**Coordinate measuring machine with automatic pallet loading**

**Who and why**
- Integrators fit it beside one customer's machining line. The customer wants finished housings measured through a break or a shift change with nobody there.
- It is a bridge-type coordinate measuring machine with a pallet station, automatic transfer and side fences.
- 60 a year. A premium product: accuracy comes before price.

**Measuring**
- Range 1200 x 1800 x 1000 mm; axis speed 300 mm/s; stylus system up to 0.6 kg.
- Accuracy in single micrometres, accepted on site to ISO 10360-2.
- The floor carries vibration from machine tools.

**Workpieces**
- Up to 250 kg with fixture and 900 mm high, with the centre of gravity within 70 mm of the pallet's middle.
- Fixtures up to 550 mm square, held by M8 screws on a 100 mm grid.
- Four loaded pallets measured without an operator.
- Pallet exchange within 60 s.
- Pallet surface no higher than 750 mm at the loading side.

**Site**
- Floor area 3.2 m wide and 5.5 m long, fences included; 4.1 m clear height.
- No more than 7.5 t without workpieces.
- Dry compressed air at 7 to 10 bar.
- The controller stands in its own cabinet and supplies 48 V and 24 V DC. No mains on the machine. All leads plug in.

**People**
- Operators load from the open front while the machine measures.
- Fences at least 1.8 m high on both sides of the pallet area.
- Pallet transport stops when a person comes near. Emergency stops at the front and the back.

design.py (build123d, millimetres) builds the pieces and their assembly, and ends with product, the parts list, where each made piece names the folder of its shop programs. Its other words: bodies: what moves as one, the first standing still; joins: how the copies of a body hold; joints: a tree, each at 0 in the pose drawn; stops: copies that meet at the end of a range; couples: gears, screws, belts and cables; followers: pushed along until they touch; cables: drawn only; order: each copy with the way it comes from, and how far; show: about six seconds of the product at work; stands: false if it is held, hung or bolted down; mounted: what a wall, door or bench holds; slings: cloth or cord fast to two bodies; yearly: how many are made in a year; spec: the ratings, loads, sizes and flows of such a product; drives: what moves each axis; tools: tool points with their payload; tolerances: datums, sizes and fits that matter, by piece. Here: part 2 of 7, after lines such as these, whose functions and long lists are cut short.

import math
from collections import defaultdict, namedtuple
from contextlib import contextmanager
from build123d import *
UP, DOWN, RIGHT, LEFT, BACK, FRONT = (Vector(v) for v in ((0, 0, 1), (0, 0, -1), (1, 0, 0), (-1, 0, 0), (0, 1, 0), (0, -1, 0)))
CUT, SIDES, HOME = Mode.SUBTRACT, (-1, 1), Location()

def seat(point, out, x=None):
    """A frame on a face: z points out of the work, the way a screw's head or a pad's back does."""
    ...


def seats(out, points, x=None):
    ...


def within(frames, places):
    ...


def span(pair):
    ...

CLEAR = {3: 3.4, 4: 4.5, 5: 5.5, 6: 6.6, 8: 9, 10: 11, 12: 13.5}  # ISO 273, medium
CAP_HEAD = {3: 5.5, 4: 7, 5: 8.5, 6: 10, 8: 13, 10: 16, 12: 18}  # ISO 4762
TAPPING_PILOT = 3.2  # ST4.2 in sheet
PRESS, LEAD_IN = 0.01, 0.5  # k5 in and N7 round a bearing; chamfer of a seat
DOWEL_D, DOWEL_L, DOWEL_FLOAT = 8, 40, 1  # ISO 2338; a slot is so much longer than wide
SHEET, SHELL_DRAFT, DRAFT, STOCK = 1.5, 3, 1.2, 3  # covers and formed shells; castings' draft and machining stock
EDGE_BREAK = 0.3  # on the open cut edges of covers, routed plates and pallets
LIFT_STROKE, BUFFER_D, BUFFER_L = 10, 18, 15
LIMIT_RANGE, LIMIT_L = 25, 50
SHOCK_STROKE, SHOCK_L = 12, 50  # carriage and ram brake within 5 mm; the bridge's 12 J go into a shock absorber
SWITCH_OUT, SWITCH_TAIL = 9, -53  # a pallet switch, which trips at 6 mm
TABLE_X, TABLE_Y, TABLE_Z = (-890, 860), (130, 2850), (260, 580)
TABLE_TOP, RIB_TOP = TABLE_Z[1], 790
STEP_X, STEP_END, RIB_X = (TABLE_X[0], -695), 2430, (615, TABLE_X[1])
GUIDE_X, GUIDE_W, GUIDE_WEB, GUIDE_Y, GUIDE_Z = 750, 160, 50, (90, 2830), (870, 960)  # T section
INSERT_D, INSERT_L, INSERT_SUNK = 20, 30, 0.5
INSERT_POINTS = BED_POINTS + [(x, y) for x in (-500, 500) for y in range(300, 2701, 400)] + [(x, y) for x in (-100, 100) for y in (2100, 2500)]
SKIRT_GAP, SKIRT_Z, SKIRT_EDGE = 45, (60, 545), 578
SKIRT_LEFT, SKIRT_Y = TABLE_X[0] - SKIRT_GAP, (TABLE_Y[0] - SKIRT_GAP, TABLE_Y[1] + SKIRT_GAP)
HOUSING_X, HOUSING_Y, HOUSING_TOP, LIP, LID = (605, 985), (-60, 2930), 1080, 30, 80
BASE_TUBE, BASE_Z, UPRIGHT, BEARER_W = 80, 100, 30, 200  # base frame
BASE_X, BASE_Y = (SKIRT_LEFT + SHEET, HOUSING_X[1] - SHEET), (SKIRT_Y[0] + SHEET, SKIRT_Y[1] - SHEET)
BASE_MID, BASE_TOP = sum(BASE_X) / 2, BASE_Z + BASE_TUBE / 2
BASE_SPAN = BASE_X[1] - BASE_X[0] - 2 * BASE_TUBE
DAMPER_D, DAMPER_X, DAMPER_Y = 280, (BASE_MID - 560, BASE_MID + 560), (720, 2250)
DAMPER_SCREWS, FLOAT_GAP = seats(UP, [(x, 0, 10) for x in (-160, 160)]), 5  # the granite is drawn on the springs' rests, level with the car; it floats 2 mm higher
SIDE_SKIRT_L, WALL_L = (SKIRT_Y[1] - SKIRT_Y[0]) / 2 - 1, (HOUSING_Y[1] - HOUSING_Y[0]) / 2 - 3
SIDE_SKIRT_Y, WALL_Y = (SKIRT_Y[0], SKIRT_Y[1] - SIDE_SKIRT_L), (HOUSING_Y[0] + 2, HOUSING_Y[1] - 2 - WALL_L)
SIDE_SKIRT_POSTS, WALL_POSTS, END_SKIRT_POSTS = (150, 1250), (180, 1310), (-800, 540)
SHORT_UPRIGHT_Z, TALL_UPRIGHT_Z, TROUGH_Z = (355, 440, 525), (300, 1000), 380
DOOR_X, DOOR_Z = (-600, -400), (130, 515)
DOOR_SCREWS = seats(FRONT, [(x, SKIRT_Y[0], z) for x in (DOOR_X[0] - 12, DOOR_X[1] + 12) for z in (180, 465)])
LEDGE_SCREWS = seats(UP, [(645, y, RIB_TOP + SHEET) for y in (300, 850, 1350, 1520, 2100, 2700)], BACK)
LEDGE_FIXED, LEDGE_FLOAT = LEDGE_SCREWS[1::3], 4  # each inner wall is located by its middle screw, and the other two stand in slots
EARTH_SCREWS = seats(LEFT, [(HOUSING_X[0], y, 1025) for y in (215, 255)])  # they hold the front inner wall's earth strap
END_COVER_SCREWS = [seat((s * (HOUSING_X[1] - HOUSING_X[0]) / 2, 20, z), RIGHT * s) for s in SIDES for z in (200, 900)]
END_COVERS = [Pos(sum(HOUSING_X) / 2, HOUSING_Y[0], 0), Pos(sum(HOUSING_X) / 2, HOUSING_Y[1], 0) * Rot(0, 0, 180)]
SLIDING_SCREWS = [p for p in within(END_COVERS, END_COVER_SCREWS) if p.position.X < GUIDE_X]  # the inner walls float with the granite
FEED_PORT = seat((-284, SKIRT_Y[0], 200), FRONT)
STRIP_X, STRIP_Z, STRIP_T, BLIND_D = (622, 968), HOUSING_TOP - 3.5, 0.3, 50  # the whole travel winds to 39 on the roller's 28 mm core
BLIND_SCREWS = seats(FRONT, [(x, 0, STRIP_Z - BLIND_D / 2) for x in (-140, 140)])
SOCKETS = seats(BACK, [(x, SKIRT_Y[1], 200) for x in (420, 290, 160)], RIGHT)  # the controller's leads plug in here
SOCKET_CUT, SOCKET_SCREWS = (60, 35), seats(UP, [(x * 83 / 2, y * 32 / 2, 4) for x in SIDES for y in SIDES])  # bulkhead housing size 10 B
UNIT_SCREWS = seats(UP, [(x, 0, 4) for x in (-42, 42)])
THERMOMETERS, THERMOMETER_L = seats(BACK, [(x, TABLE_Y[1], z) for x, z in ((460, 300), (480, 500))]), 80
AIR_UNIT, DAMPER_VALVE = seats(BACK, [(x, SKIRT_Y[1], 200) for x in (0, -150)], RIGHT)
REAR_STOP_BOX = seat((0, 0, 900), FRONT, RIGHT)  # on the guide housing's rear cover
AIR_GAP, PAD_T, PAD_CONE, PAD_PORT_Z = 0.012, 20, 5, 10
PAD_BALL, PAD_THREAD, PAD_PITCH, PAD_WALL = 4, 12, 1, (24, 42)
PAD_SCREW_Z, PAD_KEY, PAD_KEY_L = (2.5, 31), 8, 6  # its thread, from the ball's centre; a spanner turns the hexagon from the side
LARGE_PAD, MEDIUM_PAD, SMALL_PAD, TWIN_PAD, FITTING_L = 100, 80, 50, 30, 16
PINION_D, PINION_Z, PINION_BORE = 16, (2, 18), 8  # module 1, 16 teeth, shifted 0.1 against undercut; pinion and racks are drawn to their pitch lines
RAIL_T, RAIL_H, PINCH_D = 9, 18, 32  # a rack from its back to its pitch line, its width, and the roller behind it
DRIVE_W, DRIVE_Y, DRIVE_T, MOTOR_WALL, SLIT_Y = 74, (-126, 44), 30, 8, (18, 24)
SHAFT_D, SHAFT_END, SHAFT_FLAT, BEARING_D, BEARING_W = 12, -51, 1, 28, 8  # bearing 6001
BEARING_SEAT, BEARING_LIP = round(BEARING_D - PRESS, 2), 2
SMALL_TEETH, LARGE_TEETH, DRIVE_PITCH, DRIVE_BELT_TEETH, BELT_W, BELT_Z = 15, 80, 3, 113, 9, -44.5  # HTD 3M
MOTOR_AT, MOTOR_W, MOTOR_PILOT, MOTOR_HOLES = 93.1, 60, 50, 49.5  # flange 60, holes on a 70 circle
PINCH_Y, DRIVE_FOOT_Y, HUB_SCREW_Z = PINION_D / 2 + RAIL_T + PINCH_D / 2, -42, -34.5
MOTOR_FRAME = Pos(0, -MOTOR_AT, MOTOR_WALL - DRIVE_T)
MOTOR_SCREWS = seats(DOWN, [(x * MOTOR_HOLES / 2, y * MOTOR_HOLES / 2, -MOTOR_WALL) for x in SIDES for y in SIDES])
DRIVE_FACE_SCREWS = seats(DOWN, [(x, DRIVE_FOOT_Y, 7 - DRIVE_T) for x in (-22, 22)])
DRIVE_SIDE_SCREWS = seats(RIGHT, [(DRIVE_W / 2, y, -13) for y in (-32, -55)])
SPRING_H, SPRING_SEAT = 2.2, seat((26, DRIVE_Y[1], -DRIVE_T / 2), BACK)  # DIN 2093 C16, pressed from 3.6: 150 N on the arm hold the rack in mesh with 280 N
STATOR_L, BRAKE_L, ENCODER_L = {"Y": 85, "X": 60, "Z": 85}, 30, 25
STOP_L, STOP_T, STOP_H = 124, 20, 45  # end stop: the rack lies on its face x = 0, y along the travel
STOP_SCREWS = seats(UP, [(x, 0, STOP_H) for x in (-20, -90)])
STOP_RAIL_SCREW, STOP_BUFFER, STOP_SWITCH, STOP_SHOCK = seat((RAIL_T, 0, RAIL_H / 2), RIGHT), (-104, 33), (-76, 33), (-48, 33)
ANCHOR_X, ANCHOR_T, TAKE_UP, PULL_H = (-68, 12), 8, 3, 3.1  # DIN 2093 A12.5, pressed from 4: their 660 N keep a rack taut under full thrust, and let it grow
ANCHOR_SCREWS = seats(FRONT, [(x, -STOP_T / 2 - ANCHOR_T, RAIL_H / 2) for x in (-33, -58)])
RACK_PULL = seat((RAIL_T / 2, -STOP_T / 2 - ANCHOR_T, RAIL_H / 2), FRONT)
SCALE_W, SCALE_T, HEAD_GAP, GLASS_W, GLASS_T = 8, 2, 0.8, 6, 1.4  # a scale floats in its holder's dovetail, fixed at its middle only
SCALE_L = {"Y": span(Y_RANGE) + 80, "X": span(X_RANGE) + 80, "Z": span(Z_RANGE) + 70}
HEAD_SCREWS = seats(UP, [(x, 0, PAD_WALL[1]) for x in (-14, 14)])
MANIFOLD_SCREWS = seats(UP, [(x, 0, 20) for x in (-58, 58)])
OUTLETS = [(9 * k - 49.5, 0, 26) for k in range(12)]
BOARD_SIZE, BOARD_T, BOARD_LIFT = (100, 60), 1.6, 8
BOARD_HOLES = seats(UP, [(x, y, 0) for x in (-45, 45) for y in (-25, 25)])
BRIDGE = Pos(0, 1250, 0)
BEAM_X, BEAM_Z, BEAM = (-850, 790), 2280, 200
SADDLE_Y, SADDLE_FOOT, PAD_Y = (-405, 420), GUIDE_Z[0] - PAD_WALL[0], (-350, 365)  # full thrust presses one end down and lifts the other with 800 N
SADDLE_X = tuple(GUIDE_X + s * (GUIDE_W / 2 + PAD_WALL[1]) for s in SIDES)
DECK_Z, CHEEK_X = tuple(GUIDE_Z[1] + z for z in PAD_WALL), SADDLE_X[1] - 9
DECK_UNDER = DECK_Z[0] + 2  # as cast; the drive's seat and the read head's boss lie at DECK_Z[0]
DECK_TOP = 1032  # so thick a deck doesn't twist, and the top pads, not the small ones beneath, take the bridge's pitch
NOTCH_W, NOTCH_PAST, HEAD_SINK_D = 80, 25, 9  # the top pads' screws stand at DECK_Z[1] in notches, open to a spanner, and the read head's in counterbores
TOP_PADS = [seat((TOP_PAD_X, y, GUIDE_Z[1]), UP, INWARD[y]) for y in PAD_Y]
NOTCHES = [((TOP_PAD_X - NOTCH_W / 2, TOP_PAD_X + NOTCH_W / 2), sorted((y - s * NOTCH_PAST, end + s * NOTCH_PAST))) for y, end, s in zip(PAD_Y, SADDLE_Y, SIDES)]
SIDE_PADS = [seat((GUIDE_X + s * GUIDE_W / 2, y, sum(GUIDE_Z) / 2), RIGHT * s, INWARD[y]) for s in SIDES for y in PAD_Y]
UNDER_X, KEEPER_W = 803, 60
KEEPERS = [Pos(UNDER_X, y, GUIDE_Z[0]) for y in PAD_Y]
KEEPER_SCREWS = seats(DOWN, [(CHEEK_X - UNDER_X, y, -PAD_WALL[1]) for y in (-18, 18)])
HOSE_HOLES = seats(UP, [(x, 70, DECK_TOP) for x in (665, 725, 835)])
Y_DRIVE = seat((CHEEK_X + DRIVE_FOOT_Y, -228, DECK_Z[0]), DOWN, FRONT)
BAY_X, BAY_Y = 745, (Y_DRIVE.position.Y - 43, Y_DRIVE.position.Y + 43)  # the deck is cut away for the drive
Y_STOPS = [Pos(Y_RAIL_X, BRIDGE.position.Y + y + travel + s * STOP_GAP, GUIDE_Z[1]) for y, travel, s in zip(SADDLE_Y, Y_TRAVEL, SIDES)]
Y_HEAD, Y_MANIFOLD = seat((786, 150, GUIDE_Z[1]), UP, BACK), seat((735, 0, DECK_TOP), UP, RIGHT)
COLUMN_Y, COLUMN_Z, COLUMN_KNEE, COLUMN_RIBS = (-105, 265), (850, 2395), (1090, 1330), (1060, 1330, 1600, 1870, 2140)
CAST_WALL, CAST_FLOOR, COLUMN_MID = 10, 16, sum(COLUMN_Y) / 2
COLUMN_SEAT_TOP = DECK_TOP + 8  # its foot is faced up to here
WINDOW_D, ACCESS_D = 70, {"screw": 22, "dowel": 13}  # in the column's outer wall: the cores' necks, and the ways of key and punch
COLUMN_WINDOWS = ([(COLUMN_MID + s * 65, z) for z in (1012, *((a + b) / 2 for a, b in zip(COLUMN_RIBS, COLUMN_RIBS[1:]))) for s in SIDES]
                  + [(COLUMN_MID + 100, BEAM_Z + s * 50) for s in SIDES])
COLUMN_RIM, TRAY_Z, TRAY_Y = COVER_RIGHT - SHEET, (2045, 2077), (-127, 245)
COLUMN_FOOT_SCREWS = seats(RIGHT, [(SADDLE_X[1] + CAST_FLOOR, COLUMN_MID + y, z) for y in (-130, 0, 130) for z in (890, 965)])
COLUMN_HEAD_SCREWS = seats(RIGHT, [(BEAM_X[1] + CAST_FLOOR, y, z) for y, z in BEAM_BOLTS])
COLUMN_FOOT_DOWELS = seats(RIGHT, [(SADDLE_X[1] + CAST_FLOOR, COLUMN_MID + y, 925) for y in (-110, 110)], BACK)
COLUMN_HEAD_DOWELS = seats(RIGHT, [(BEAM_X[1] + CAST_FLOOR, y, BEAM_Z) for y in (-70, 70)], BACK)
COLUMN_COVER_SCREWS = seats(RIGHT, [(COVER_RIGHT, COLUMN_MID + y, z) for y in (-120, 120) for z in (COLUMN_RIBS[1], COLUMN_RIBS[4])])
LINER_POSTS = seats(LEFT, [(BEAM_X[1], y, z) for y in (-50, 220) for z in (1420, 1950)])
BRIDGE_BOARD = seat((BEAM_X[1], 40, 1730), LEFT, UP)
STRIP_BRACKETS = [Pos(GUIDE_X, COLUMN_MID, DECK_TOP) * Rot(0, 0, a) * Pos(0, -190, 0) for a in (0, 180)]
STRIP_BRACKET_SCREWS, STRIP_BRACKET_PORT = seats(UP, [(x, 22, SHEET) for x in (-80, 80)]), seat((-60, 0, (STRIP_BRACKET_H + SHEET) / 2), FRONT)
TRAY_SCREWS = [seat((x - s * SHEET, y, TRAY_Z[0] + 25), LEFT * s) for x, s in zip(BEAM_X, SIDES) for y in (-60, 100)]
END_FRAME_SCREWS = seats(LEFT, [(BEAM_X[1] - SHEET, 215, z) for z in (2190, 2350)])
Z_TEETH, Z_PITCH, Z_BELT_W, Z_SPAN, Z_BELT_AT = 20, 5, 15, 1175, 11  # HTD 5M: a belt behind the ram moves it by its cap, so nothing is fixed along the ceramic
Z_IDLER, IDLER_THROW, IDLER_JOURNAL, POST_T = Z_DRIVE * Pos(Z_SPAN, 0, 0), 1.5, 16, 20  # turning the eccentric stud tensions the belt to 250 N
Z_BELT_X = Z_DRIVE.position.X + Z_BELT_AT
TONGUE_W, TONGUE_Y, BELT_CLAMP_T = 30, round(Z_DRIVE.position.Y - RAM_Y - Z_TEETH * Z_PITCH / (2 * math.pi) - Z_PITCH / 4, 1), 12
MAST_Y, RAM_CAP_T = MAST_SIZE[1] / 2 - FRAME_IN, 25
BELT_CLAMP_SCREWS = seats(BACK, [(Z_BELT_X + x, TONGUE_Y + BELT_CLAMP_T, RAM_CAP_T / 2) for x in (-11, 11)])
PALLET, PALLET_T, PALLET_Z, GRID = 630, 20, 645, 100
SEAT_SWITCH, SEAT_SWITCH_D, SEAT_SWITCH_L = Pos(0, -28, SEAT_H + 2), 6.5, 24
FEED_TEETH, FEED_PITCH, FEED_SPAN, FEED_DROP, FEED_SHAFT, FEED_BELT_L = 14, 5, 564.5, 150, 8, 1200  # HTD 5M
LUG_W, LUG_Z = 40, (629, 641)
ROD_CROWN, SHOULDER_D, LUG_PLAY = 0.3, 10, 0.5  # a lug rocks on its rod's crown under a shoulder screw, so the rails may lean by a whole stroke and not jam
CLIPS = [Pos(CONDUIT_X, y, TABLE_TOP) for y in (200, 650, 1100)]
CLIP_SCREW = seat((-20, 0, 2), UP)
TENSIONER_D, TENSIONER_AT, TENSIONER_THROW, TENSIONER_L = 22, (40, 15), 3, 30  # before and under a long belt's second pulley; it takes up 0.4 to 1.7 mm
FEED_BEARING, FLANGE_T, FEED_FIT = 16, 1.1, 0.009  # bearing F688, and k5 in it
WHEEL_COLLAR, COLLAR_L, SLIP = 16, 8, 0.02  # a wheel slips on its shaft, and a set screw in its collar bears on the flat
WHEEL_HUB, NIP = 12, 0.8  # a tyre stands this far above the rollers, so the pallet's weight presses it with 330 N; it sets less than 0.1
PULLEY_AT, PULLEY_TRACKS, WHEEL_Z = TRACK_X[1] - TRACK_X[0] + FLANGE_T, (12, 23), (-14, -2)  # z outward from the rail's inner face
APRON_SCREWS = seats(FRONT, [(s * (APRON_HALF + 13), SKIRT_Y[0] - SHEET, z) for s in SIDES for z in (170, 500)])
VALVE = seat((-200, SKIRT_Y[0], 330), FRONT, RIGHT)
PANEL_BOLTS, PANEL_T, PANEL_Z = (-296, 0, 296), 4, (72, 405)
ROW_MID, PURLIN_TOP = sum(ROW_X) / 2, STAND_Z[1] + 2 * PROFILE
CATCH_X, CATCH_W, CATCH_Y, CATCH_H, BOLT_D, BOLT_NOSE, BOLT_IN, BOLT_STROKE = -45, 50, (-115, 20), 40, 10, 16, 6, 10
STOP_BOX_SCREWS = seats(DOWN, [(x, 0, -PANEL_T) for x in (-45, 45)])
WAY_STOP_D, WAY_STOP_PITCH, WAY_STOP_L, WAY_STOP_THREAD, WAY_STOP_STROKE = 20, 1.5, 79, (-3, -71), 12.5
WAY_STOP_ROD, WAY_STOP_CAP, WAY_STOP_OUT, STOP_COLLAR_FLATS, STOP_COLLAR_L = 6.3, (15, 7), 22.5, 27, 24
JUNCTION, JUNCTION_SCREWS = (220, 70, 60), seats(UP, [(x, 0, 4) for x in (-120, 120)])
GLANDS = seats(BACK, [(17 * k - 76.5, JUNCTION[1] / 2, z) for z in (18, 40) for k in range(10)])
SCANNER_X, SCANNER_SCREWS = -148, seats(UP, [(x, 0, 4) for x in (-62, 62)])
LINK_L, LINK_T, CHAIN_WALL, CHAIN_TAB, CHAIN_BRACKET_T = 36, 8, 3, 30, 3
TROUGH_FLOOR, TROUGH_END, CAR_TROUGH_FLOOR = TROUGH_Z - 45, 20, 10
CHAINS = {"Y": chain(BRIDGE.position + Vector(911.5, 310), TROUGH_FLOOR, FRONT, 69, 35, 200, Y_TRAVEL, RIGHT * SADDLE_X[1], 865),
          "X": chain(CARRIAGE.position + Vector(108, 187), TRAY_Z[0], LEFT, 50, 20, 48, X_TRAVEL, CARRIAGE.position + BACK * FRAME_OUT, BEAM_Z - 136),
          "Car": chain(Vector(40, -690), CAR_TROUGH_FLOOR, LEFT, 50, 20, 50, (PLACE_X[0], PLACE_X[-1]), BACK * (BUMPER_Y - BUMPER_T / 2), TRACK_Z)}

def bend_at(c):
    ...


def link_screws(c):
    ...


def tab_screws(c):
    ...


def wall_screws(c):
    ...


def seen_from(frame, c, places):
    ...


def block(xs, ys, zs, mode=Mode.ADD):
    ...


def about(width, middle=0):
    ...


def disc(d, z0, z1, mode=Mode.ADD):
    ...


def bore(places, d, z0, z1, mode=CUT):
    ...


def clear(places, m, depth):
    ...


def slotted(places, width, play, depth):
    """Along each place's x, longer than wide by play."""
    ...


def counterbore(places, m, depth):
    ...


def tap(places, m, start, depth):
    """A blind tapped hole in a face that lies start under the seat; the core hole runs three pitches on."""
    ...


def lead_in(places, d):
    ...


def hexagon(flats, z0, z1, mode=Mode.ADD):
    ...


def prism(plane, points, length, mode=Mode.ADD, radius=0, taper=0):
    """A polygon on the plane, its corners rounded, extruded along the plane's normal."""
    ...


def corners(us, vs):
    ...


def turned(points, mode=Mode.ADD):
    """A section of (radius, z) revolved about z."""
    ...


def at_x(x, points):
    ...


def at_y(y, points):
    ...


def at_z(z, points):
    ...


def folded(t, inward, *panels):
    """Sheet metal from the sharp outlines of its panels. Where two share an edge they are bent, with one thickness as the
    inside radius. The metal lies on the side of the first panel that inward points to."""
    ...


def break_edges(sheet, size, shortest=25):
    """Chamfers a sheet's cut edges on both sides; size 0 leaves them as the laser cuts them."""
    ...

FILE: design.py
def make_shoulder_screw():
    """ISO 7379; its shoulder stands on z = 0."""
    with BuildPart() as screw:
        grip = span(LUG_Z) + LUG_PLAY
        turned([(0, -13), (3.5, -13), (4, -12.5), (4, 0), (SHOULDER_D / 2, 0), (SHOULDER_D / 2, grip), (8, grip), (8, grip + 7), (0, grip + 7)])
        hexagon(5, grip + 3, grip + 7, CUT)
    return screw.part


def make_nut(m, flats, height):
    with BuildPart() as nut:
        hexagon(flats, 0, height)
        disc(m, 0, height, CUT)
    return nut.part


def make_ring(inside, outside, width, flange=0):
    """One ring of a ball bearing, a wheel or a bush; a flange lies under z = 0."""
    with BuildPart() as ring:
        disc(outside, 0, width)
        if flange:
            disc(flange, -FLANGE_T, 0)
        disc(inside, -2, width, CUT)
    return ring.part


def make_standoff(m, length):
    """Hexagon pillar: its stud points down from z = 0, its top is tapped."""
    with BuildPart() as pillar:
        hexagon(CAP_HEAD[m], 0, length)
        disc(m, -2 * m, 0)
        disc(m, length - 2.2 * m, length, CUT)
    return pillar.part


def make_ball(d, thread=0):
    with BuildPart() as ball:
        Sphere(d / 2)
        if thread:
            disc(thread, -1, d, CUT)
    return ball.part


def make_cam_follower(d, width, stud):
    """Needle roller on an M10 stud that points down from z = 0."""
    with BuildPart() as follower:
        turned([(0, -stud), (5, -stud), (5, 0), (7.5, 0), (7.5, 0.6), (d / 2 - 0.4, 0.6), (d / 2, 1), (d / 2, width + 0.2), (d / 2 - 0.4, width + 0.6), (0, width + 0.6)])
        hexagon(5, width - 4, width + 1, CUT)
    return follower.part


def make_buffer(d, length):
    with BuildPart() as buffer:
        turned([(0, -10), (3, -10), (3, 0), (d / 2, 0), (d / 2, length - 3), (d / 2 - 3, length), (0, length)])
    return buffer.part


def make_switch():
    """Inductive switch M8 x 1; its sensing face looks up."""
    with BuildPart() as switch:
        disc(8, SWITCH_TAIL + 4, SWITCH_OUT)
        disc(6, SWITCH_TAIL, SWITCH_TAIL + 4)
    return switch.part


def make_limit_switch():
    """Photoelectric switch M8 x 1; its window lies on z = 0 and looks up."""
    with BuildPart() as switch:
        disc(8, 4 - LIMIT_L, 0)
        disc(6, -LIMIT_L, 4 - LIMIT_L)
    return switch.part


def make_seat_switch():
    with BuildPart() as switch:
        disc(SEAT_SWITCH_D, -SEAT_SWITCH_L, 0)
    return switch.part


def make_shock_absorber():
    """M12 x 1 body, its stop collar above z = 0; body and rod are drawn as one."""
    with BuildPart() as shock:
        collar = BUFFER_L - SHOCK_STROKE
        disc(PAD_THREAD, -SHOCK_L, collar)
        disc(3.5, collar, BUFFER_L - 3)
        disc(9, BUFFER_L - 3, BUFFER_L)
        hexagon(5, -SHOCK_L, 4 - SHOCK_L, CUT)
    return shock.part


def make_way_stop():
    """A shock absorber's M20 x 1.5 body, its front end on z = 0."""
    with BuildPart() as shock:
        disc(WAY_STOP_D - 2 * WAY_STOP_PITCH, -WAY_STOP_L, 0)
        disc(WAY_STOP_D, *WAY_STOP_THREAD)
        for s in SIDES:
            block(about(WAY_STOP_D), (s * 7.5, s * WAY_STOP_D), (-WAY_STOP_L, 6 - WAY_STOP_L), CUT)  # spanner flats
        disc(WAY_STOP_ROD + 0.2, -WAY_STOP_STROKE - 2 * WAY_STOP_ROD - 2, 0, CUT)
    return shock.part


def make_way_stop_rod():
    """Drawn out, as the absorber's own spring holds it."""
    with BuildPart() as rod:
        disc(WAY_STOP_ROD, -2 * WAY_STOP_ROD, WAY_STOP_OUT)
        disc(WAY_STOP_CAP[0], WAY_STOP_OUT - WAY_STOP_CAP[1], WAY_STOP_OUT)
        chamfer(rod.edges().group_by(Axis.Z)[-1], 2)
    return rod.part


def make_scanner():
    """Its back lies on z = 0, and its mirror head hangs toward +y."""
    with BuildPart() as scanner:
        prism(Plane.XY, corners(about(140), about(30)), 4, radius=4)
        prism(Plane.XY, corners(about(100), (-20, 45)), 100, radius=6)
        with Locations(seat((0, 45, 55), BACK)):
            Cone(40, 32, 35, align=(Align.CENTER, Align.CENTER, Align.MIN))
        bore([seat((50, 10, 50), RIGHT)], 12, 0, 12, Mode.ADD)  # keyed M12 socket
        clear(SCANNER_SCREWS, 6, 4)
    return scanner.part


def make_chain(c):
    """Its links are drawn as one band."""
    with BuildPart() as band:
        x = bend_at(c)
        with BuildLine(Plane.XZ) as path:
            Line((0, 0), (x, 0))
            ThreePointArc((x, 0), (x + c.r, -c.r), (x, -2 * c.r))
            Line((x, -2 * c.r), (c.fixed, -2 * c.r))
        with BuildSketch(Plane.YZ) as section:
            Rectangle(c.w, c.h)
            Rectangle(c.w - 2 * CHAIN_WALL, c.h - 2 * CHAIN_WALL, mode=CUT)
        sweep(section.sketch, path.wire())
        floor = -2 * c.r - c.h / 2
        block((c.fixed - CHAIN_TAB, c.fixed), about(c.w), (floor, floor + CHAIN_WALL))
        clear(tab_screws(c), 4, CHAIN_WALL)
    return band.part


def make_chain_end(c):
    with BuildPart() as link:
        block((0, LINK_L), about(c.w + 4), (-c.h / 2, c.h / 2 + LINK_T))
        block((0, LINK_L), about(c.w + 0.04), about(c.h + 0.04), CUT)
        bore(link_screws(c), 5, 0, -CHAIN_BRACKET_T - LINK_T)
    return link.part


def make_chain_bracket(c):
    with BuildPart() as bracket:
        rise = math.copysign(1, c.screws - c.h / 2 - LINK_T)
        z = c.h / 2 + LINK_T + CHAIN_BRACKET_T * (rise < 0)
        folded(CHAIN_BRACKET_T, UP * rise, at_z(z, corners((0, LINK_L), (c.wall, -math.copysign(c.w / 2, c.wall)))), at_y(c.wall, corners((0, LINK_L), (z, c.screws + 10 * rise))))
        clear(link_screws(c) + wall_screws(c), 5, CHAIN_BRACKET_T)
    return bracket.part


def make_thermometer():
    with BuildPart() as probe:
        turned([(0, -THERMOMETER_L), (3, -THERMOMETER_L), (3, 0), (6, 0), (6, 8), (4, 12), (0, 12)])
    return probe.part


def make_fitting():
    with BuildPart() as fitting:
        disc(5, -4, 0)
        hexagon(8, 0, 4)
        disc(8, 4, FITTING_L - 2)
        disc(7, FITTING_L - 2, FITTING_L)
        disc(2.5, -4, 4, CUT)
        disc(4.1, 4, FITTING_L, CUT)
    return fitting.part


def make_manifold():
    with BuildPart() as manifold:
        block(about(130), about(20), (0, 20))
        bore([Pos(x, y, 0) for x, y, _ in OUTLETS], 8, 20, OUTLETS[0][2], Mode.ADD)
        bore([Pos(x, y, 0) for x, y, _ in OUTLETS], 4.1, 10, OUTLETS[0][2])
        bore([seat((0, 0, 10), RIGHT)], 6, -52, 52)
        bore([seat((0, 10, 10), BACK)], 8.1, 0, -12)
        clear(MANIFOLD_SCREWS, 4, 20)
    return manifold.part


def make_disc_springs(inside, outside, t, height):
    """Four in series, as they are pressed."""
    with BuildPart() as stack:
        a, b, h = inside / 2, outside / 2, height / 4
        turned([(a, 0), (b, h - t), (b, h + t), (a + 0.5, 2 * h), (b, 3 * h - t), (b, 3 * h + t), (a, 4 * h), (a, 4 * h - t), (b - 0.5, 3 * h),
                (a, 2 * h + t), (a, 2 * h - t), (b - 0.5, h), (a, t)])
    return stack.part


def pitch_radius(teeth, pitch):
    return teeth * pitch / (2 * math.pi)


def toothed(teeth, pitch, middle, width=BELT_W):
    """One flanged track of an HTD pulley."""
    tip = pitch_radius(teeth, pitch) - pitch / 8
    with BuildSketch(Plane.XY.offset(middle)) as rim:
        Circle(tip)
        with PolarLocations(tip, teeth):
            Rectangle(0.8 * pitch, 0.55 * pitch, mode=CUT)
    extrude(rim.sketch, amount=(width + 1) / 2, both=True)
    for s in SIDES:
        disc(2 * tip + pitch, middle + s * (width + 1) / 2, middle + s * (width + 3) / 2)


def make_z_pulley(hole):
    with BuildPart() as pulley:
        toothed(Z_TEETH, Z_PITCH, Z_BELT_AT, Z_BELT_W)
        disc(hole, 0, 2 * Z_BELT_AT, CUT)
    return pulley.part


def make_idler_stud():
    """Its two ball bearings stay undrawn; the eccentric shank points down from z = 0."""
    with BuildPart() as stud:
        (z0, z1), r = about(Z_BELT_W + 3.1, Z_BELT_AT), IDLER_JOURNAL / 2
        turned([(0, 0), (r + 2, 0), (r + 2, z0), (r, z0), (r, z1), (r + 2, z1), (r + 2, z1 + 1.5), (0, z1 + 1.5)])
        bore([Pos(0, IDLER_THROW, 0)], 10, 0, -POST_T - 12, Mode.ADD)
        hexagon(6, z1 - 5, z1 + 2, CUT)
    return stud.part


def make_belt_clamp():
    """In the ram cap's coordinates; the teeth that grip the belt's are left off."""
    with BuildPart() as clamp:
        block(about(TONGUE_W, Z_BELT_X), (TONGUE_Y, TONGUE_Y + BELT_CLAMP_T), (0, RAM_CAP_T))
        block(about(Z_BELT_W + 0.4, Z_BELT_X), (TONGUE_Y, TONGUE_Y + 0.8 * Z_PITCH), (0, RAM_CAP_T), CUT)
        clear(BELT_CLAMP_SCREWS, 4, BELT_CLAMP_T)
    return clamp.part


TENSIONER_SCREW = Pos(0, TENSIONER_THROW, TENSIONER_L / 2)


def make_tensioner():
    """A roller on an eccentric bush, which its screw clamps to the rail; roller and bush are drawn as one."""
    with BuildPart() as roller:
        disc(TENSIONER_D - 8, 0, 6)
        disc(TENSIONER_D, 6, TENSIONER_L)
        clear([TENSIONER_SCREW], 5, TENSIONER_L)
        bore([TENSIONER_SCREW], 9, 0, TENSIONER_L)
    return roller.part


def make_drive_pulley(teeth, shaft, hub):
    with BuildPart() as pulley:
        disc(hub, BELT_Z + 6, -DRIVE_T - 1)
        disc(shaft + 4, -DRIVE_T - 1, BEARING_LIP - DRIVE_T)
        toothed(teeth, DRIVE_PITCH, BELT_Z)
        disc(shaft + 0.02, SHAFT_END, 0, CUT)
        bore([seat((0, 0, HUB_SCREW_Z), RIGHT)], 4, 0, hub)
    return pulley.part


def make_wheel_hub():
    """Its tyre starts at z = 0."""
    with BuildPart() as hub:
        disc(WHEEL_HUB, 0, span(WHEEL_Z))
        disc(WHEEL_COLLAR, -COLLAR_L, 0)
        disc(FEED_SHAFT + SLIP, -COLLAR_L, span(WHEEL_Z), CUT)
        bore([seat((0, 0, -COLLAR_L / 2), RIGHT)], 4, 0, WHEEL_COLLAR)
    return hub.part


def make_feed_pulley():
    with BuildPart() as pulley:
        disc(11, 0, 0.5)
        disc(18, 0.5, 6)
        for z in PULLEY_TRACKS:
            toothed(FEED_TEETH, FEED_PITCH, z)
        disc(FEED_SHAFT + 0.02, 0, 30, CUT)
        bore([seat((0, 0, 3.2), RIGHT)], 3, 0, 9)
    return pulley.part


def make_belt(teeth, pitch, span, width=BELT_W, tensioner=False):
    """Endless HTD belt round pulleys at the origin and at x = span; teeth that lie in a pulley's grooves are left off."""
    wheels = [(Vector(x, 0), pitch_radius(n, pitch)) for x, n in zip((0, span), teeth)]
    if tensioner:  # it runs on the belt's back
        wheels.append((Vector(span - TENSIONER_AT[0], TENSIONER_AT[1]), -TENSIONER_D / 2 - pitch / 4))
    pairs = list(zip(wheels, wheels[1:] + wheels[:1]))
    free = lambda r: math.sqrt(max(r, 0) * pitch) + pitch / 2

    def loop(h, mode):
        sides = [(b - a).normalized().rotate(Axis.Z, -math.degrees(math.acos((r - q) / (b - a).length))) for (a, r), (b, q) in pairs]
        runs = [[centre + side * (r + h) for centre, r in pair] for side, pair in zip(sides, pairs)]
        with BuildLine() as line:
            for (a, b), (c, _) in zip(runs, runs[1:] + runs[:1]):
                Line(a, b)
                TangentArc(b, c, tangent=b - a)
        extrude(Face(line.wire()), amount=width / 2, dir=UP, both=True, mode=mode)
        return runs

    with BuildPart() as belt:
        loop(pitch / 4, Mode.ADD)
        for (a, b), ((_, r), (_, q)) in zip(loop(-pitch / 8, CUT), pairs):
            count = int(((b - a).length - free(r) - free(q)) / pitch)
            with Locations(Plane(a + (b - a).normalized() * free(r), x_dir=b - a, z_dir=UP)):
                with Locations(*[(k * pitch, 0.15 * pitch, 0) for k in range(count + 1)]):
                    Box(0.5 * pitch, 0.5 * pitch, width)
    return belt.part


def make_servo_stator(axis):
    """DC servo: the flange lies on z = 0, the shaft points down."""
    with BuildPart() as stator:
        prism(Plane.XY, corners(about(MOTOR_W), about(MOTOR_W)), 10, radius=3)
        disc(MOTOR_PILOT, -3, 0)
        disc(56, 10, STATOR_L[axis])
        disc(32, 8, STATOR_L[axis], CUT)
        disc(8.06, -3, 8, CUT)
        bore(MOTOR_SCREWS, 4, -MOTOR_WALL, -MOTOR_WALL - 10)
    return stator.part


def make_servo_rotor(axis):
    with BuildPart() as rotor:
        disc(8, SHAFT_END + DRIVE_T - MOTOR_WALL, STATOR_L[axis] + 10 + BRAKE_L * (axis == "Z"))
        disc(31, 8.1, STATOR_L[axis] - 0.1)
        block((4 - SHAFT_FLAT, 5), about(8), (-30, -8), CUT)
    return rotor.part


def make_servo_brake():
    with BuildPart() as brake:
        disc(56, 0, BRAKE_L)
        disc(8.06, 0, BRAKE_L, CUT)
        with Locations((0, 0, 8)):
            Torus(28, 1.5, mode=CUT)
    return brake.part


def make_servo_encoder():
    with BuildPart() as encoder:
        turned([(0, 12), (4.03, 12), (4.03, 0), (26, 0), (26, ENCODER_L - 3), (23, ENCODER_L), (0, ENCODER_L)])
        bore([seat((0, 0, 12), LEFT)], 16, 24, 34, Mode.ADD)  # keyed M16 socket
        bore([seat((0, 0, 12), LEFT)], 11, 28, 34)
    return encoder.part


def make_gearmotor(d, length, pilot, shaft, holes, m):
    """Servo with planetary head, brake and encoder: its face lies on z = 0, its shaft points up."""
    with BuildPart() as case:
        disc(pilot, 0, 3)
        disc(d, -0.35 * length, 0)
        prism(Plane.XY.offset(-0.35 * length), corners(about(d - 2), about(d - 2)), -0.5 * length, radius=d / 6)
        disc(d - 6, -length, -0.85 * length)
        disc(d / 3, -length - 10, -length)  # keyed socket
        disc(shaft + 0.06, -20, 3, CUT)
        disc(shaft + 6, -25, -20, CUT)
        bore([Pos(p.position.X, p.position.Y, 0) for p in holes], m, 0, -2.4 * m)
    return case.part


def make_output_shaft(d, length, flat=0, key=0):
    with BuildPart() as shaft:
        disc(d, -21, length)
        disc(d + 5, -24.95, -20.05)
        if flat:
            block((d / 2 - SHAFT_FLAT, d), about(d), (length - flat, length), CUT)
        if key:
            block((-d / 2 - 2, 0), about(key), (length - 32, length - 2))  # DIN 6885
    return shaft.part


def make_read_head():
    with BuildPart() as head:
        prism(Plane.XY.offset(SCALE_T + HEAD_GAP), corners(about(40), about(16)), PAD_WALL[0] - SCALE_T - HEAD_GAP, radius=2)
        bore(HEAD_SCREWS, 4, PAD_WALL[0] - PAD_WALL[1], PAD_WALL[0] - PAD_WALL[1] - 9)
    return head.part


def dovetail(length, play, mode):
    half = [(GLASS_W / 2 + play, SCALE_T - GLASS_T), (GLASS_W / 2 - 0.5 + play, SCALE_T)]
    prism(Plane.YZ.offset(-length / 2), half + [(-y, z) for y, z in half[::-1]], length, mode)


def make_scale(axis):
    with BuildPart() as strip:
        dovetail(SCALE_L[axis], 0, Mode.ADD)
    return strip.part


def make_scale_holder(axis):
    with BuildPart() as holder:
        block(about(SCALE_L[axis]), about(SCALE_W), (0, SCALE_T))
        dovetail(SCALE_L[axis], 0.03, CUT)
    return holder.part


def make_socket():
    """Rectangular bulkhead socket, size 10 B, on z = 0."""
    with BuildPart() as socket:
        prism(Plane.XY, corners(about(93), about(43.4)), 4, radius=4)
        prism(Plane.XY, corners(about(68), about(40)), 29, radius=5)
        block(about(56), about(28), (10, 29), CUT)
        clear(SOCKET_SCREWS, 4, 4)
    return socket.part


def socket_holes(places, depth):
    with Locations(*places):
        Box(*SOCKET_CUT, 2 * depth, mode=CUT)
    bore(within(places, SOCKET_SCREWS), TAPPING_PILOT, 0, -8)

def make_air_unit():
    """Shut-off valve, two filters, regulator and pressure switch on one bracket."""
    with BuildPart() as unit:
        prism(Plane.XY, corners(about(98), about(44)), 4, radius=4)
        block(about(68), about(40), (4, 46))
        bore([Pos(x, 0, 25) * Rot(90, 0, 0) for x in (-17, 17)], 30, -100, 50, Mode.ADD)
        disc(36, 46, 58)
        clear(UNIT_SCREWS, 4, 4)
    return unit.part


def make_valve():
    with BuildPart() as valve:
        block(about(98), about(22), (0, 4))
        block(about(68), about(22), (4, 36))
        block((-34, -8), about(22), (36, 60))
        clear(UNIT_SCREWS, 4, 4)
    return valve.part


def make_regulator():
    """Precision regulator behind a panel whose face is z = 0; M12 x 1 neck."""
    with BuildPart() as regulator:
        block(about(35), about(35), (-SHEET - 45, -SHEET))
        disc(PAD_THREAD, -SHEET, 9)
        disc(10, 9, 22)
    return regulator.part


def make_gauge():
    """Panel gauge on z = 0; M12 x 1 neck."""
    with BuildPart() as gauge:
        turned([(0, -16), (PAD_THREAD / 2, -16), (PAD_THREAD / 2, 0), (13, 0), (13, 13), (11.5, 14), (11.5, 13), (0, 13)])
    return gauge.part


def make_junction_box():
    with BuildPart() as box:
        w, h, depth = JUNCTION
        prism(Plane.XY, corners(about(w + 40), about(40)), 4, radius=4)
        prism(Plane.XY, corners(about(w), about(h)), depth, radius=6)
        prism(Plane.XY.offset(3), corners(about(w - 6), about(h - 6)), depth - 6, CUT, radius=4)
        bore(GLANDS, 14, 0, 10, Mode.ADD)
        bore(GLANDS, 8.5, -3, 10)
        socket_holes([Pos(0, 0, depth)], 3)
        clear(JUNCTION_SCREWS, 6, 4)
    return box.part


def make_push_button():
    """22 mm lit push button (IEC 60947-5-1), its bezel on z = 0."""
    with BuildPart() as button:
        turned([(0, -40), (10, -40), (10, -16), (11, -15), (11, 0), (15, 0), (15, 6), (12, 8), (11, 8), (11, 6), (0, 7)])
    return button.part


def make_stop_box():
    with BuildPart() as box:
        prism(Plane.XY, corners(about(130), about(56)), 40, radius=8)
        prism(Plane.XY.offset(12), corners(about(122), about(48)), 24, CUT, radius=5)
        bore(STOP_BOX_SCREWS, TAPPING_PILOT, -PANEL_T, -PANEL_T - 11)
    return box.part


def make_stop_knob():
    with BuildPart() as knob:
        turned([(0, 40), (11, 40), (11, 50), (20, 52), (20, 58), (14, 64), (0, 65)])
    return knob.part


def make_bush(hole, length, bore_d, flange, rim):
    """Its flange lies on z = 0, and its sleeve points down."""
    with BuildPart() as bush:
        disc(hole, -length, 0)
        disc(flange, 0, rim)
        disc(bore_d, -length, rim, CUT)
    return bush.part


def make_cable_bush(hole):
    return make_bush(hole + 0.05, 5, hole - 2.4, hole + 4, 1.5)


def make_catch_solenoid():
    """Its shoulder lies on z = 0, and its nose points up."""
    with BuildPart() as case:
        disc(30, -50, 0)
        disc(BOLT_NOSE - 0.04, 0, 55)
        disc(20, -25 - BOLT_STROKE, -15, CUT)
        disc(BOLT_D + 0.06, -15, 55, CUT)
    return case.part


def make_catch_bolt():
    with BuildPart() as bolt:
        r, tip = BOLT_D / 2, PALLET_Z + BOLT_IN - PURLIN_TOP
        turned([(0, -25), (9.95, -25), (9.95, -15), (r, -15), (r, tip - 1.5), (r - 1.5, tip), (0, tip)])
    return bolt.part


def make_levelling_foot():
    """The lug on its +x side takes an M10 anchor."""
    with BuildPart() as foot:
        prism(Plane.XY, corners((0, 75), about(30)), 5, radius=10)
        clear([Pos(60, 0, 5)], 10, 5)
        turned([(0, 0), (40, 0), (40, 6), (14, 24), (6, 26), (6, 92), (0, 92)])
        hexagon(19, 27, 35)
    return foot.part


# ================================================================== granite and base
def make_table():
    with BuildPart() as table:
        block(TABLE_X, TABLE_Y, TABLE_Z)
        block(STEP_X, (TABLE_Y[0], STEP_END), (TABLE_TOP, RIB_TOP))
        block(RIB_X, TABLE_Y, (TABLE_TOP, RIB_TOP))
        chamfer(table.edges().group_by(Axis.Z)[-1], 3)
        bore([Pos(x, y, TABLE_TOP) for x, y in INSERT_POINTS], INSERT_D + 0.2, 0, -INSERT_L - INSERT_SUNK)
        bore(LEDGE_SCREWS, 5, 0, -16)
        bore(THERMOMETERS, 6.2, 0, -THERMOMETER_L - 2)
        bore(within(CLIPS, [CLIP_SCREW]), 5, 0, -16)
    return table.part


def make_guide():
    with BuildPart() as guide:
        block(about(GUIDE_W, GUIDE_X), GUIDE_Y, GUIDE_Z)
        chamfer(guide.edges().filter_by(Axis.Y), 2)
        block(about(GUIDE_WEB, GUIDE_X), GUIDE_Y, (RIB_TOP, GUIDE_Z[0]))
        bore(within(Y_STOPS, STOP_SCREWS), 6, 0, -STOP_H - 14)
    return guide.part


def make_insert():
    with BuildPart() as insert:
        r = INSERT_D / 2
        turned([(6, 0), (r - 0.5, 0), (r, -0.5), (r, 0.5 - INSERT_L), (r - 0.5, -INSERT_L), (6, -INSERT_L)])  # tapped M12
    return insert.part


def make_wedge_mount():
    with BuildPart() as mount:
        prism(Plane.XY, corners(about(200), about(160)), BASE_TOP - BASE_TUBE, radius=10)
        bore([seat((-100, 0, 30), LEFT)], 22, 0, 18, Mode.ADD)
    return mount.part


def make_damper():
    with BuildPart() as damper:
        h = TABLE_Z[0] - BASE_TOP
        r = DAMPER_D / 2
        prism(Plane.XY, corners(about(DAMPER_D + 80), about(DAMPER_D + 4)), 10, radius=20)
        turned([(0, 10), (r, 10), (r, h - 35), (r - 10, h - 25), (r - 18, h - 14), (r - 8, h - 12), (r - 8, h), (0, h)])
        disc(DAMPER_D - 26, 18, h - 40, CUT)
        clear(DAMPER_SCREWS, 8, 10)
    return damper.part


def box_tube(w, h, wall, length):
    """Rectangular hollow section along z, from z = 0."""
    prism(Plane.XY, corners(about(w), about(h)), length, radius=2 * wall)
    prism(Plane.XY, corners(about(w - 2 * wall), about(h - 2 * wall)), length, CUT, radius=wall)


def make_base_tube(length):
    with BuildPart() as tube:
        box_tube(BASE_TUBE, BASE_TUBE, 4, length)
    return tube.part


def make_bearer():
    with BuildPart() as tube:
        box_tube(BEARER_W, BASE_TUBE, 8, BASE_SPAN)
        bore(seats(BACK, [(0, BASE_TUBE / 2, BASE_SPAN / 2 + x - BASE_MID + s.position.X) for x in DAMPER_X for s in DAMPER_SCREWS]), 8, 0, -9)
    return tube.part


def make_upright(top, screws, back=()):
    """Carries the skirts on its -y face; tapped M4."""
    with BuildPart() as tube:
        box_tube(UPRIGHT, UPRIGHT, 4, top - BASE_TOP)
        bore(seats(FRONT, [(0, -UPRIGHT / 2, z - BASE_TOP) for z in screws]) + seats(BACK, [(0, UPRIGHT / 2, z - BASE_TOP) for z in back]), 4, 0, -5)
    return tube.part


def make_short_upright():
    return make_upright(SKIRT_Z[1] - 5, SHORT_UPRIGHT_Z)


def make_tall_upright():
    return make_upright(HOUSING_TOP - 40, TALL_UPRIGHT_Z, [TROUGH_Z])


def make_side_skirt(rear, broken=EDGE_BREAK):
    """Half of the left skirt, y from its front edge; the chamfered top is mitred at the machine's corner."""
    with BuildPart() as skirt:
        top, x = SKIRT_Z[1], SKIRT_GAP - 2
        y0, y1 = (0, SIDE_SKIRT_L - 2) if rear else (2, SIDE_SKIRT_L)
        folded(SHEET, RIGHT, at_x(0, corners((y0, y1), SKIRT_Z)), [(0, y0, top), (0, y1, top), (x, y1 - x * rear, SKIRT_EDGE), (x, y0 + x * (not rear), SKIRT_EDGE)])
        clear(seats(LEFT, [(0, y, z) for y in SIDE_SKIRT_POSTS for z in SHORT_UPRIGHT_Z[::2]]), 4, 2)
        break_edges(skirt, broken)
    return skirt.part


def end_skirt(y, inward):
    x0, x1, top, reach = SKIRT_LEFT, HOUSING_X[0] - 1, SKIRT_Z[1], SKIRT_GAP - 2
    edge = y + inward.Y * reach
    folded(SHEET, inward, at_y(y, corners((x0, x1), SKIRT_Z)), [(x0 + 2, y, top), (x1, y, top), (x1, edge, SKIRT_EDGE), (x0 + 2 + reach, edge, SKIRT_EDGE)])
    clear(seats(-inward, [(x, y, z) for x in END_SKIRT_POSTS for z in SHORT_UPRIGHT_Z]), 4, 2)


def make_front_skirt(broken=EDGE_BREAK):
    with BuildPart() as skirt:
        end_skirt(SKIRT_Y[0], BACK)
        prism(Plane.XZ.offset(-SKIRT_Y[0]), corners(DOOR_X, DOOR_Z), -2, CUT, radius=4)
        clear(DOOR_SCREWS, 4, 2)
        bore(APRON_SCREWS + within([VALVE], UNIT_SCREWS), TAPPING_PILOT, 0, -6)
        bore([FEED_PORT], 50, 0, -2)
        break_edges(skirt, broken)
    return skirt.part


def make_rear_skirt(broken=EDGE_BREAK):
    with BuildPart() as skirt:
        end_skirt(SKIRT_Y[1], FRONT)
        socket_holes(SOCKETS, 2)
        bore(within([AIR_UNIT, DAMPER_VALVE], UNIT_SCREWS), TAPPING_PILOT, 0, -6)
        bore([AIR_UNIT, DAMPER_VALVE], 36, 0, -2)
        break_edges(skirt, broken)
    return skirt.part


def make_door(broken=EDGE_BREAK):
    with BuildPart() as door:
        prism(Plane.XZ.offset(-SKIRT_Y[0] - SHEET), corners((DOOR_X[0] - 24, DOOR_X[1] + 24), (BASE_TOP + 2, DOOR_Z[1] + 15)), -SHEET, radius=4)
        bore(DOOR_SCREWS, TAPPING_PILOT, 0, -4)
        break_edges(door, broken)
    return door.part


def make_inner_wall(rear, broken=EDGE_BREAK):
    """The guide housing's left wall: it stands on the granite rib and reaches down past its end."""
    with BuildPart() as wall:
        x, s = HOUSING_X[0], 1 if rear else -1
        end, joint = (WALL_Y[1] + WALL_L, WALL_Y[1]) if rear else (WALL_Y[0], WALL_Y[0] + WALL_L)
        stone = TABLE_Y[rear] + 2 * s
        folded(SHEET, RIGHT, at_x(x, [(end, SKIRT_Z[0]), (SKIRT_Y[rear], SKIRT_Z[0]), (SKIRT_Y[rear], BASE_TOP + FLOAT_GAP), (stone, BASE_TOP + FLOAT_GAP), (stone, RIB_TOP),
                                      (joint, RIB_TOP), (joint, HOUSING_TOP), (end, HOUSING_TOP)]),
               at_z(HOUSING_TOP, corners((x, x + LIP), (end, joint))), at_z(RIB_TOP, corners((x, x + 55), (stone - 12 * s, joint))))
        clear(LEDGE_FIXED, 5, 2)
        slotted([p for p in LEDGE_SCREWS if p not in LEDGE_FIXED], CLEAR[5], LEDGE_FLOAT, SHEET)
        clear(EARTH_SCREWS, 4, 2)
        with BuildSketch(Plane.YZ.offset(x)) as slots:
            with Locations(*[(p.position.Y, p.position.Z) for p in SLIDING_SCREWS]):
                SlotCenterToCenter(FLOAT_GAP + 1, 8, rotation=90)
        extrude(slots.sketch, amount=SHEET, mode=CUT)
        break_edges(wall, broken)
    return wall.part


def make_outer_wall(broken=EDGE_BREAK):
    """Half of the housing's right wall, y from its front edge."""
    with BuildPart() as wall:
        folded(SHEET, LEFT, at_x(0, corners((0, WALL_L), (SKIRT_Z[0], HOUSING_TOP))), at_z(HOUSING_TOP, corners((-LIP, 0), (0, WALL_L))))
        clear(seats(RIGHT, [(0, y, z) for y in WALL_POSTS for z in TALL_UPRIGHT_Z]), 4, 2)
        clear(within([Pos(-HOUSING_X[1], -y, 0) * end for y, end in zip(WALL_Y, END_COVERS)], END_COVER_SCREWS), 4, 2)
        break_edges(wall, broken)
    return wall.part


def make_end_cover(stop=False, broken=EDGE_BREAK):
    with BuildPart() as cover:
        half = (HOUSING_X[1] - HOUSING_X[0]) / 2 - SHEET
        folded(SHEET, BACK, at_y(0, corners(about(2 * half), (SKIRT_Z[0], HOUSING_TOP))), at_z(HOUSING_TOP, corners(about(2 * (half - LIP)), (0, LID))),
               *[at_x(s * half, corners((0, 34), (SKIRT_Z[0], HOUSING_TOP - 6))) for s in SIDES])
        bore(END_COVER_SCREWS, TAPPING_PILOT, 0, -4)
        clear(BLIND_SCREWS, 5, 2)
        if stop:
            clear(within([REAR_STOP_BOX], STOP_BOX_SCREWS), 4, PANEL_T)
            bore([REAR_STOP_BOX], 12.5, 0, -2)
        break_edges(cover, broken, 35)
    return cover.part


def make_blind():
    """Spring roller that takes up a cover strip, in the end cover's coordinates."""
    with BuildPart() as blind:
        z = STRIP_Z - BLIND_D / 2
        bore([seat((0, 45, z), RIGHT)], BLIND_D, *about(STRIP_X[1] - STRIP_X[0]), Mode.ADD)
        bore([seat((0, 45, z), RIGHT)], BLIND_D - 6, *about(STRIP_X[1] - STRIP_X[0] - 8))
        block(about(span(STRIP_X)), (45, 62), (STRIP_Z - 4, STRIP_Z))  # the lip where the strip leaves
        for s in BLIND_SCREWS:
            block(about(16, s.position.X), (SHEET, 22), about(16, z))
        bore(BLIND_SCREWS, 5, 0, -14)
    return blind.part


def make_strip(length):
    with BuildPart() as strip:
        block(STRIP_X, (0, length), (STRIP_Z, STRIP_Z + STRIP_T))
    return strip.part


TROUGHS = [Pos(BASE_X[1] - UPRIGHT, y, 0) for y in (WALL_Y[0] + WALL_POSTS[0] - TROUGH_END, WALL_Y[1])]


def make_trough():
    """Two lie end to end, and carry the Y cable chain."""
    with BuildPart() as trough:
        ys, z = (0, WALL_POSTS[1] + TROUGH_END), TROUGH_FLOOR
        folded(SHEET, UP, at_z(z, corners((-85, 0), ys)), at_x(0, corners(ys, (z, TROUGH_Z + 15))), at_x(-85, corners(ys, (z, z + 25))))
        clear(seats(LEFT, [(-SHEET, y, TROUGH_Z) for p in WALL_POSTS for y in (p, ys[1] - p)]), 4, 2)
        bore(seen_from(TROUGHS[1], CHAINS["Y"], tab_screws(CHAINS["Y"])), TAPPING_PILOT, 0, -6)
    return trough.part


# ================================================================== air pads and drives
def pad_port(d):
    return seat((d / 2 - 1, 0, PAD_PORT_Z), RIGHT)


def make_pad(d):
    with BuildPart() as pad:
        r = d / 2
        turned([(0, 0), (r - 0.5, 0), (r, 0.5), (r, PAD_T - 4), (r - 4, PAD_T), (PAD_CONE, PAD_T), (0, PAD_T - PAD_CONE)])
        bore([pad_port(d)], 10, 0, 2)
        bore([pad_port(d)], 5, 0, -6)
    return pad.part


def make_pad_screw():
    """Ball-ended M12 x 1 screw; the origin is the ball's centre."""
    with BuildPart() as screw:
        (z0, z1), r = PAD_SCREW_Z, PAD_THREAD / 2
        Sphere(PAD_BALL, arc_size2=0, align=None)
        turned([(0, 0), (PAD_BALL, 0), (PAD_BALL, z0), (r - 1, z0), (r, z0 + 1), (r, z1 - 1), (r - 1, z1), (0, z1)])
        hexagon(PAD_KEY, z1, z1 + PAD_KEY_L)
    return screw.part


def pad_holes(pads):
    bore(pads, PAD_THREAD, PAD_T, PAD_WALL[1] + 5)  # tapped M12 x 1


def make_drive_housing():
    """Carries shaft and motor; the slit frees an arm whose roller presses the rack into the pinion."""
    with BuildPart() as housing:
        prism(Plane.XY, corners(about(DRIVE_W), DRIVE_Y), -DRIVE_T, radius=3)
        block(about(DRIVE_W), (DRIVE_Y[0], MOTOR_W / 2 + 1 - MOTOR_AT), (MOTOR_WALL - DRIVE_T, 0), CUT)
        prism(Plane.XY, [(DRIVE_W, SLIT_Y[0]), (DRIVE_W, SLIT_Y[1]), (-16, SLIT_Y[1]), (-16, 38), (-30, 38), (-30, SLIT_Y[0])], -DRIVE_T, CUT, radius=2.9)
        disc(BEARING_D - 4, -DRIVE_T, 0, CUT)
        disc(BEARING_SEAT, BEARING_LIP - DRIVE_T, 0, CUT)
        lead_in([HOME], BEARING_SEAT)
        bore([MOTOR_FRAME], MOTOR_PILOT + 1, 0, -MOTOR_WALL)  # the play tensions the belt
        clear(within([MOTOR_FRAME], MOTOR_SCREWS), 5, MOTOR_WALL)
        bore([Pos(0, PINCH_Y, 0)], 10, 0, -DRIVE_T)
        counterbore(DRIVE_FACE_SCREWS, 6, DRIVE_T)
        clear(DRIVE_SIDE_SCREWS, 8, DRIVE_W)
        clear([SPRING_SEAT], 8, DRIVE_Y[1] - SLIT_Y[1])
        tap([SPRING_SEAT], 8, DRIVE_Y[1] - SLIT_Y[0], 15)
    return housing.part


def make_drive_shaft():
    with BuildPart() as shaft:
        r, (z0, z1), tight, stub = SHAFT_D / 2, PINION_Z, (SHAFT_D + PRESS) / 2, PINION_BORE / 2 + PRESS  # 0.02 tight holds 30 Nm, three times the peak on Z
        turned([(0, SHAFT_END), (r - 0.5, SHAFT_END), (tight, SHAFT_END + 0.5), (tight, 0), (7.5, 0), (7.5, z0 - 1), (6.5, z0), (stub, z0), (stub, z1 - 0.5), (stub - 0.5, z1), (0, z1)])
        block((r - SHAFT_FLAT, SHAFT_D), about(SHAFT_D), (SHAFT_END, -DRIVE_T - 1), CUT)
    return shaft.part


def make_axis_rack(length):
    """Along y, teeth toward +x. It lies on its guide; its far end is screwed to an end stop, and springs pull at the near one."""
    with BuildPart() as rail:
        block((0, RAIL_T), (TAKE_UP - STOP_T / 2, length + STOP_T / 2), (0, RAIL_H))
        clear([Pos(0, length, 0) * STOP_RAIL_SCREW], 6, RAIL_T)
        tap([RACK_PULL], 6, ANCHOR_T + TAKE_UP, 15)
    return rail.part


def make_rack_anchor():
    with BuildPart() as anchor:
        block(ANCHOR_X, (-STOP_T / 2 - ANCHOR_T, -STOP_T / 2), about(RAIL_H - 2, RAIL_H / 2))
        clear(ANCHOR_SCREWS + [RACK_PULL], 6, ANCHOR_T)
    return anchor.part


def make_end_stop():
    with BuildPart() as stop:
        block((-STOP_L, 0), about(STOP_T), (0, STOP_H))
        clear(STOP_SCREWS, 6, STOP_H)
        tap([STOP_RAIL_SCREW], 6, RAIL_T, 9)
        for (x, z), m in ((STOP_BUFFER, 6), (STOP_SWITCH, 8), (STOP_SHOCK, PAD_THREAD)):
            bore([seat((x, 0, z), BACK)], m, *about(STOP_T))
        bore(ANCHOR_SCREWS, 6, 0, -ANCHOR_T - STOP_T)
    return stop.part


def make_board():
    with BuildPart() as board:
        block(*map(about, BOARD_SIZE), (0, BOARD_T))
        bore(BOARD_HOLES, 3.2, 0, BOARD_T)
    return board.part


# ================================================================== bridge
def saddle_casting():
    """Parted under the deck; the cheeks carry stock on their outer faces."""
    with BuildPart() as casting:
        xs, parting = (SADDLE_X[0] - STOCK - 2, SADDLE_X[1] + STOCK + 2), Plane.XY.offset(DECK_UNDER)
        prism(parting, corners(xs, SADDLE_Y), DECK_TOP + STOCK - DECK_UNDER, taper=DRAFT)
        for s, x in zip(SIDES, xs):
            prism(parting, corners(sorted((x, GUIDE_X + s * (GUIDE_W / 2 + PAD_T + 1.5))), SADDLE_Y), SADDLE_FOOT - STOCK - DECK_UNDER, taper=DRAFT)
        fillet([e for e in casting.edges().filter_by(Axis.Y) if abs(e.center().Z - DECK_UNDER) < 0.01 and abs(e.center().X - GUIDE_X) < 110], 4)
        prism(parting, corners(about(22, Y_HEAD.position.X), about(46, Y_HEAD.position.Y)), DECK_Z[0] - DECK_UNDER, radius=4, taper=10)
    return casting.part


def make_saddle():
    with BuildPart() as saddle:
        add(saddle_casting())
        block(SADDLE_X, SADDLE_Y, (SADDLE_FOOT, DECK_TOP), Mode.INTERSECT)
        prism(Plane.XY.offset(DECK_Z[0]), corners((BAY_X, SADDLE_X[1] + 30), BAY_Y), DECK_TOP - DECK_Z[0], CUT, radius=10)
        for xs, ys in NOTCHES:
            prism(Plane.XY.offset(DECK_Z[1]), corners(xs, ys), DECK_TOP - DECK_Z[1], CUT, radius=10)
        pad_holes(TOP_PADS + SIDE_PADS)
        tap(within([Y_DRIVE], DRIVE_FACE_SCREWS), 6, DRIVE_T - 7, 14)
        tap(within(KEEPERS, KEEPER_SCREWS), 8, 18, 19)
        bore(COLUMN_FOOT_SCREWS, 10, -CAST_FLOOR, -CAST_FLOOR - 24)
        bore(COLUMN_FOOT_DOWELS, DOWEL_D + 0.02, 0, -DOWEL_L - 5)
        bore(HOSE_HOLES, 22, 0, DECK_Z[0] - DECK_TOP)
        clear(within([Y_HEAD], HEAD_SCREWS), 4, 19)
        bore(within([Y_HEAD], HEAD_SCREWS), HEAD_SINK_D, 0, DECK_TOP - DECK_Z[1])
        tap(within([Y_MANIFOLD], MANIFOLD_SCREWS), 4, 20, 11)
        tap(within(STRIP_BRACKETS, STRIP_BRACKET_SCREWS), 5, SHEET, 10)
        tap(seen_from(BRIDGE, CHAINS["Y"], wall_screws(CHAINS["Y"])), 5, CHAIN_BRACKET_T, 11)
    return saddle.part


def make_keeper():
    """Holds a pad under the guide's overhang; the origin is that pad's face."""
    with BuildPart() as keeper:
        prism(Plane.XY.offset(-PAD_WALL[1]), corners((-18, SADDLE_X[1] - UNDER_X), about(KEEPER_W)), PAD_WALL[1] - PAD_WALL[0], radius=4)
        pad_holes([seat((0, 0, 0), DOWN)])
        clear(KEEPER_SCREWS, 8, 18)
    return keeper.part


def column_floor(t):
    """Keeps what lies more than t behind the floor, which is cranked from the saddle to the crossbeam."""
    crank = [(SADDLE_X[1] + t, 0), (SADDLE_X[1] + t, COLUMN_KNEE[0]), (BEAM_X[1] + t, COLUMN_KNEE[1]), (BEAM_X[1] + t, 3000)]
    prism(Plane.XZ.offset(200), crank + [(COLUMN_RIM + 20, 3000), (COLUMN_RIM + 20, 0)], -600, Mode.INTERSECT)


def column_outside():
    """Parted at its rim; the floor carries stock."""
    with BuildPart() as outside:
        prism(Plane.YZ.offset(COLUMN_RIM), corners(COLUMN_Y, COLUMN_Z), BEAM_X[1] - STOCK - COLUMN_RIM, radius=18, taper=DRAFT)
        column_floor(-STOCK)
    return outside.part


def column_pockets():
    """The cells between the diaphragms, each with two necks through the outer wall."""
    ribs, wall = (COLUMN_Z[0] + CAST_WALL / 2, *COLUMN_RIBS, COLUMN_Z[1] - CAST_WALL / 2), COLUMN_RIM - CAST_WALL
    with BuildPart() as pockets:
        for z0, z1 in zip(ribs, ribs[1:]):
            cell = corners((COLUMN_Y[0] + CAST_WALL, COLUMN_Y[1] - CAST_WALL), (z0 + CAST_WALL / 2, z1 - CAST_WALL / 2))
            prism(Plane.YZ.offset(wall), cell, BEAM_X[1] - wall, radius=14, taper=DRAFT)
        column_floor(CAST_FLOOR)
        ends = pockets.faces().filter_by(lambda f: abs(f.normal_at().X) > 0.5)
        fillet([e for e in ends.edges() if sum(any(e.is_same(k) for k in f.edges()) for f in ends) == 1], 5)
        bore(seats(RIGHT, [(wall, y, z) for y, z in COLUMN_WINDOWS]), WINDOW_D, 0, CAST_WALL, Mode.ADD)
    return pockets.part

def make_column():
    """A closed box with five diaphragms: its torsion alone holds the crossbeam square."""
    with BuildPart() as column:
        add(column_outside())
        add(column_pockets(), mode=CUT)
        block((0, BEAM_X[1]), (-200, 400), (0, 3000), CUT)
        block((0, SADDLE_X[1]), (-200, 400), (0, COLUMN_SEAT_TOP), CUT)
        clear(COLUMN_FOOT_SCREWS, 10, CAST_FLOOR)
        clear(COLUMN_HEAD_SCREWS, 12, CAST_FLOOR)
        bore(COLUMN_FOOT_DOWELS + COLUMN_HEAD_DOWELS, DOWEL_D - 0.02, 0, -CAST_FLOOR)
        for kind, places in (("screw", COLUMN_FOOT_SCREWS + COLUMN_HEAD_SCREWS), ("dowel", COLUMN_FOOT_DOWELS + COLUMN_HEAD_DOWELS)):
            bore(seats(RIGHT, [(COLUMN_RIM, p.position.Y, p.position.Z) for p in places]), ACCESS_D[kind], 0, -CAST_WALL)
        tap(COLUMN_COVER_SCREWS, 5, SHEET, 12)
        bore(LINER_POSTS, 6, 0, -CAST_FLOOR)
        bore(TRAY_SCREWS[2:] + END_FRAME_SCREWS, 5, -SHEET, -SHEET - CAST_FLOOR)
        tap(within([BRIDGE_BOARD], BOARD_HOLES), 3, 0, 8)
    return column.part
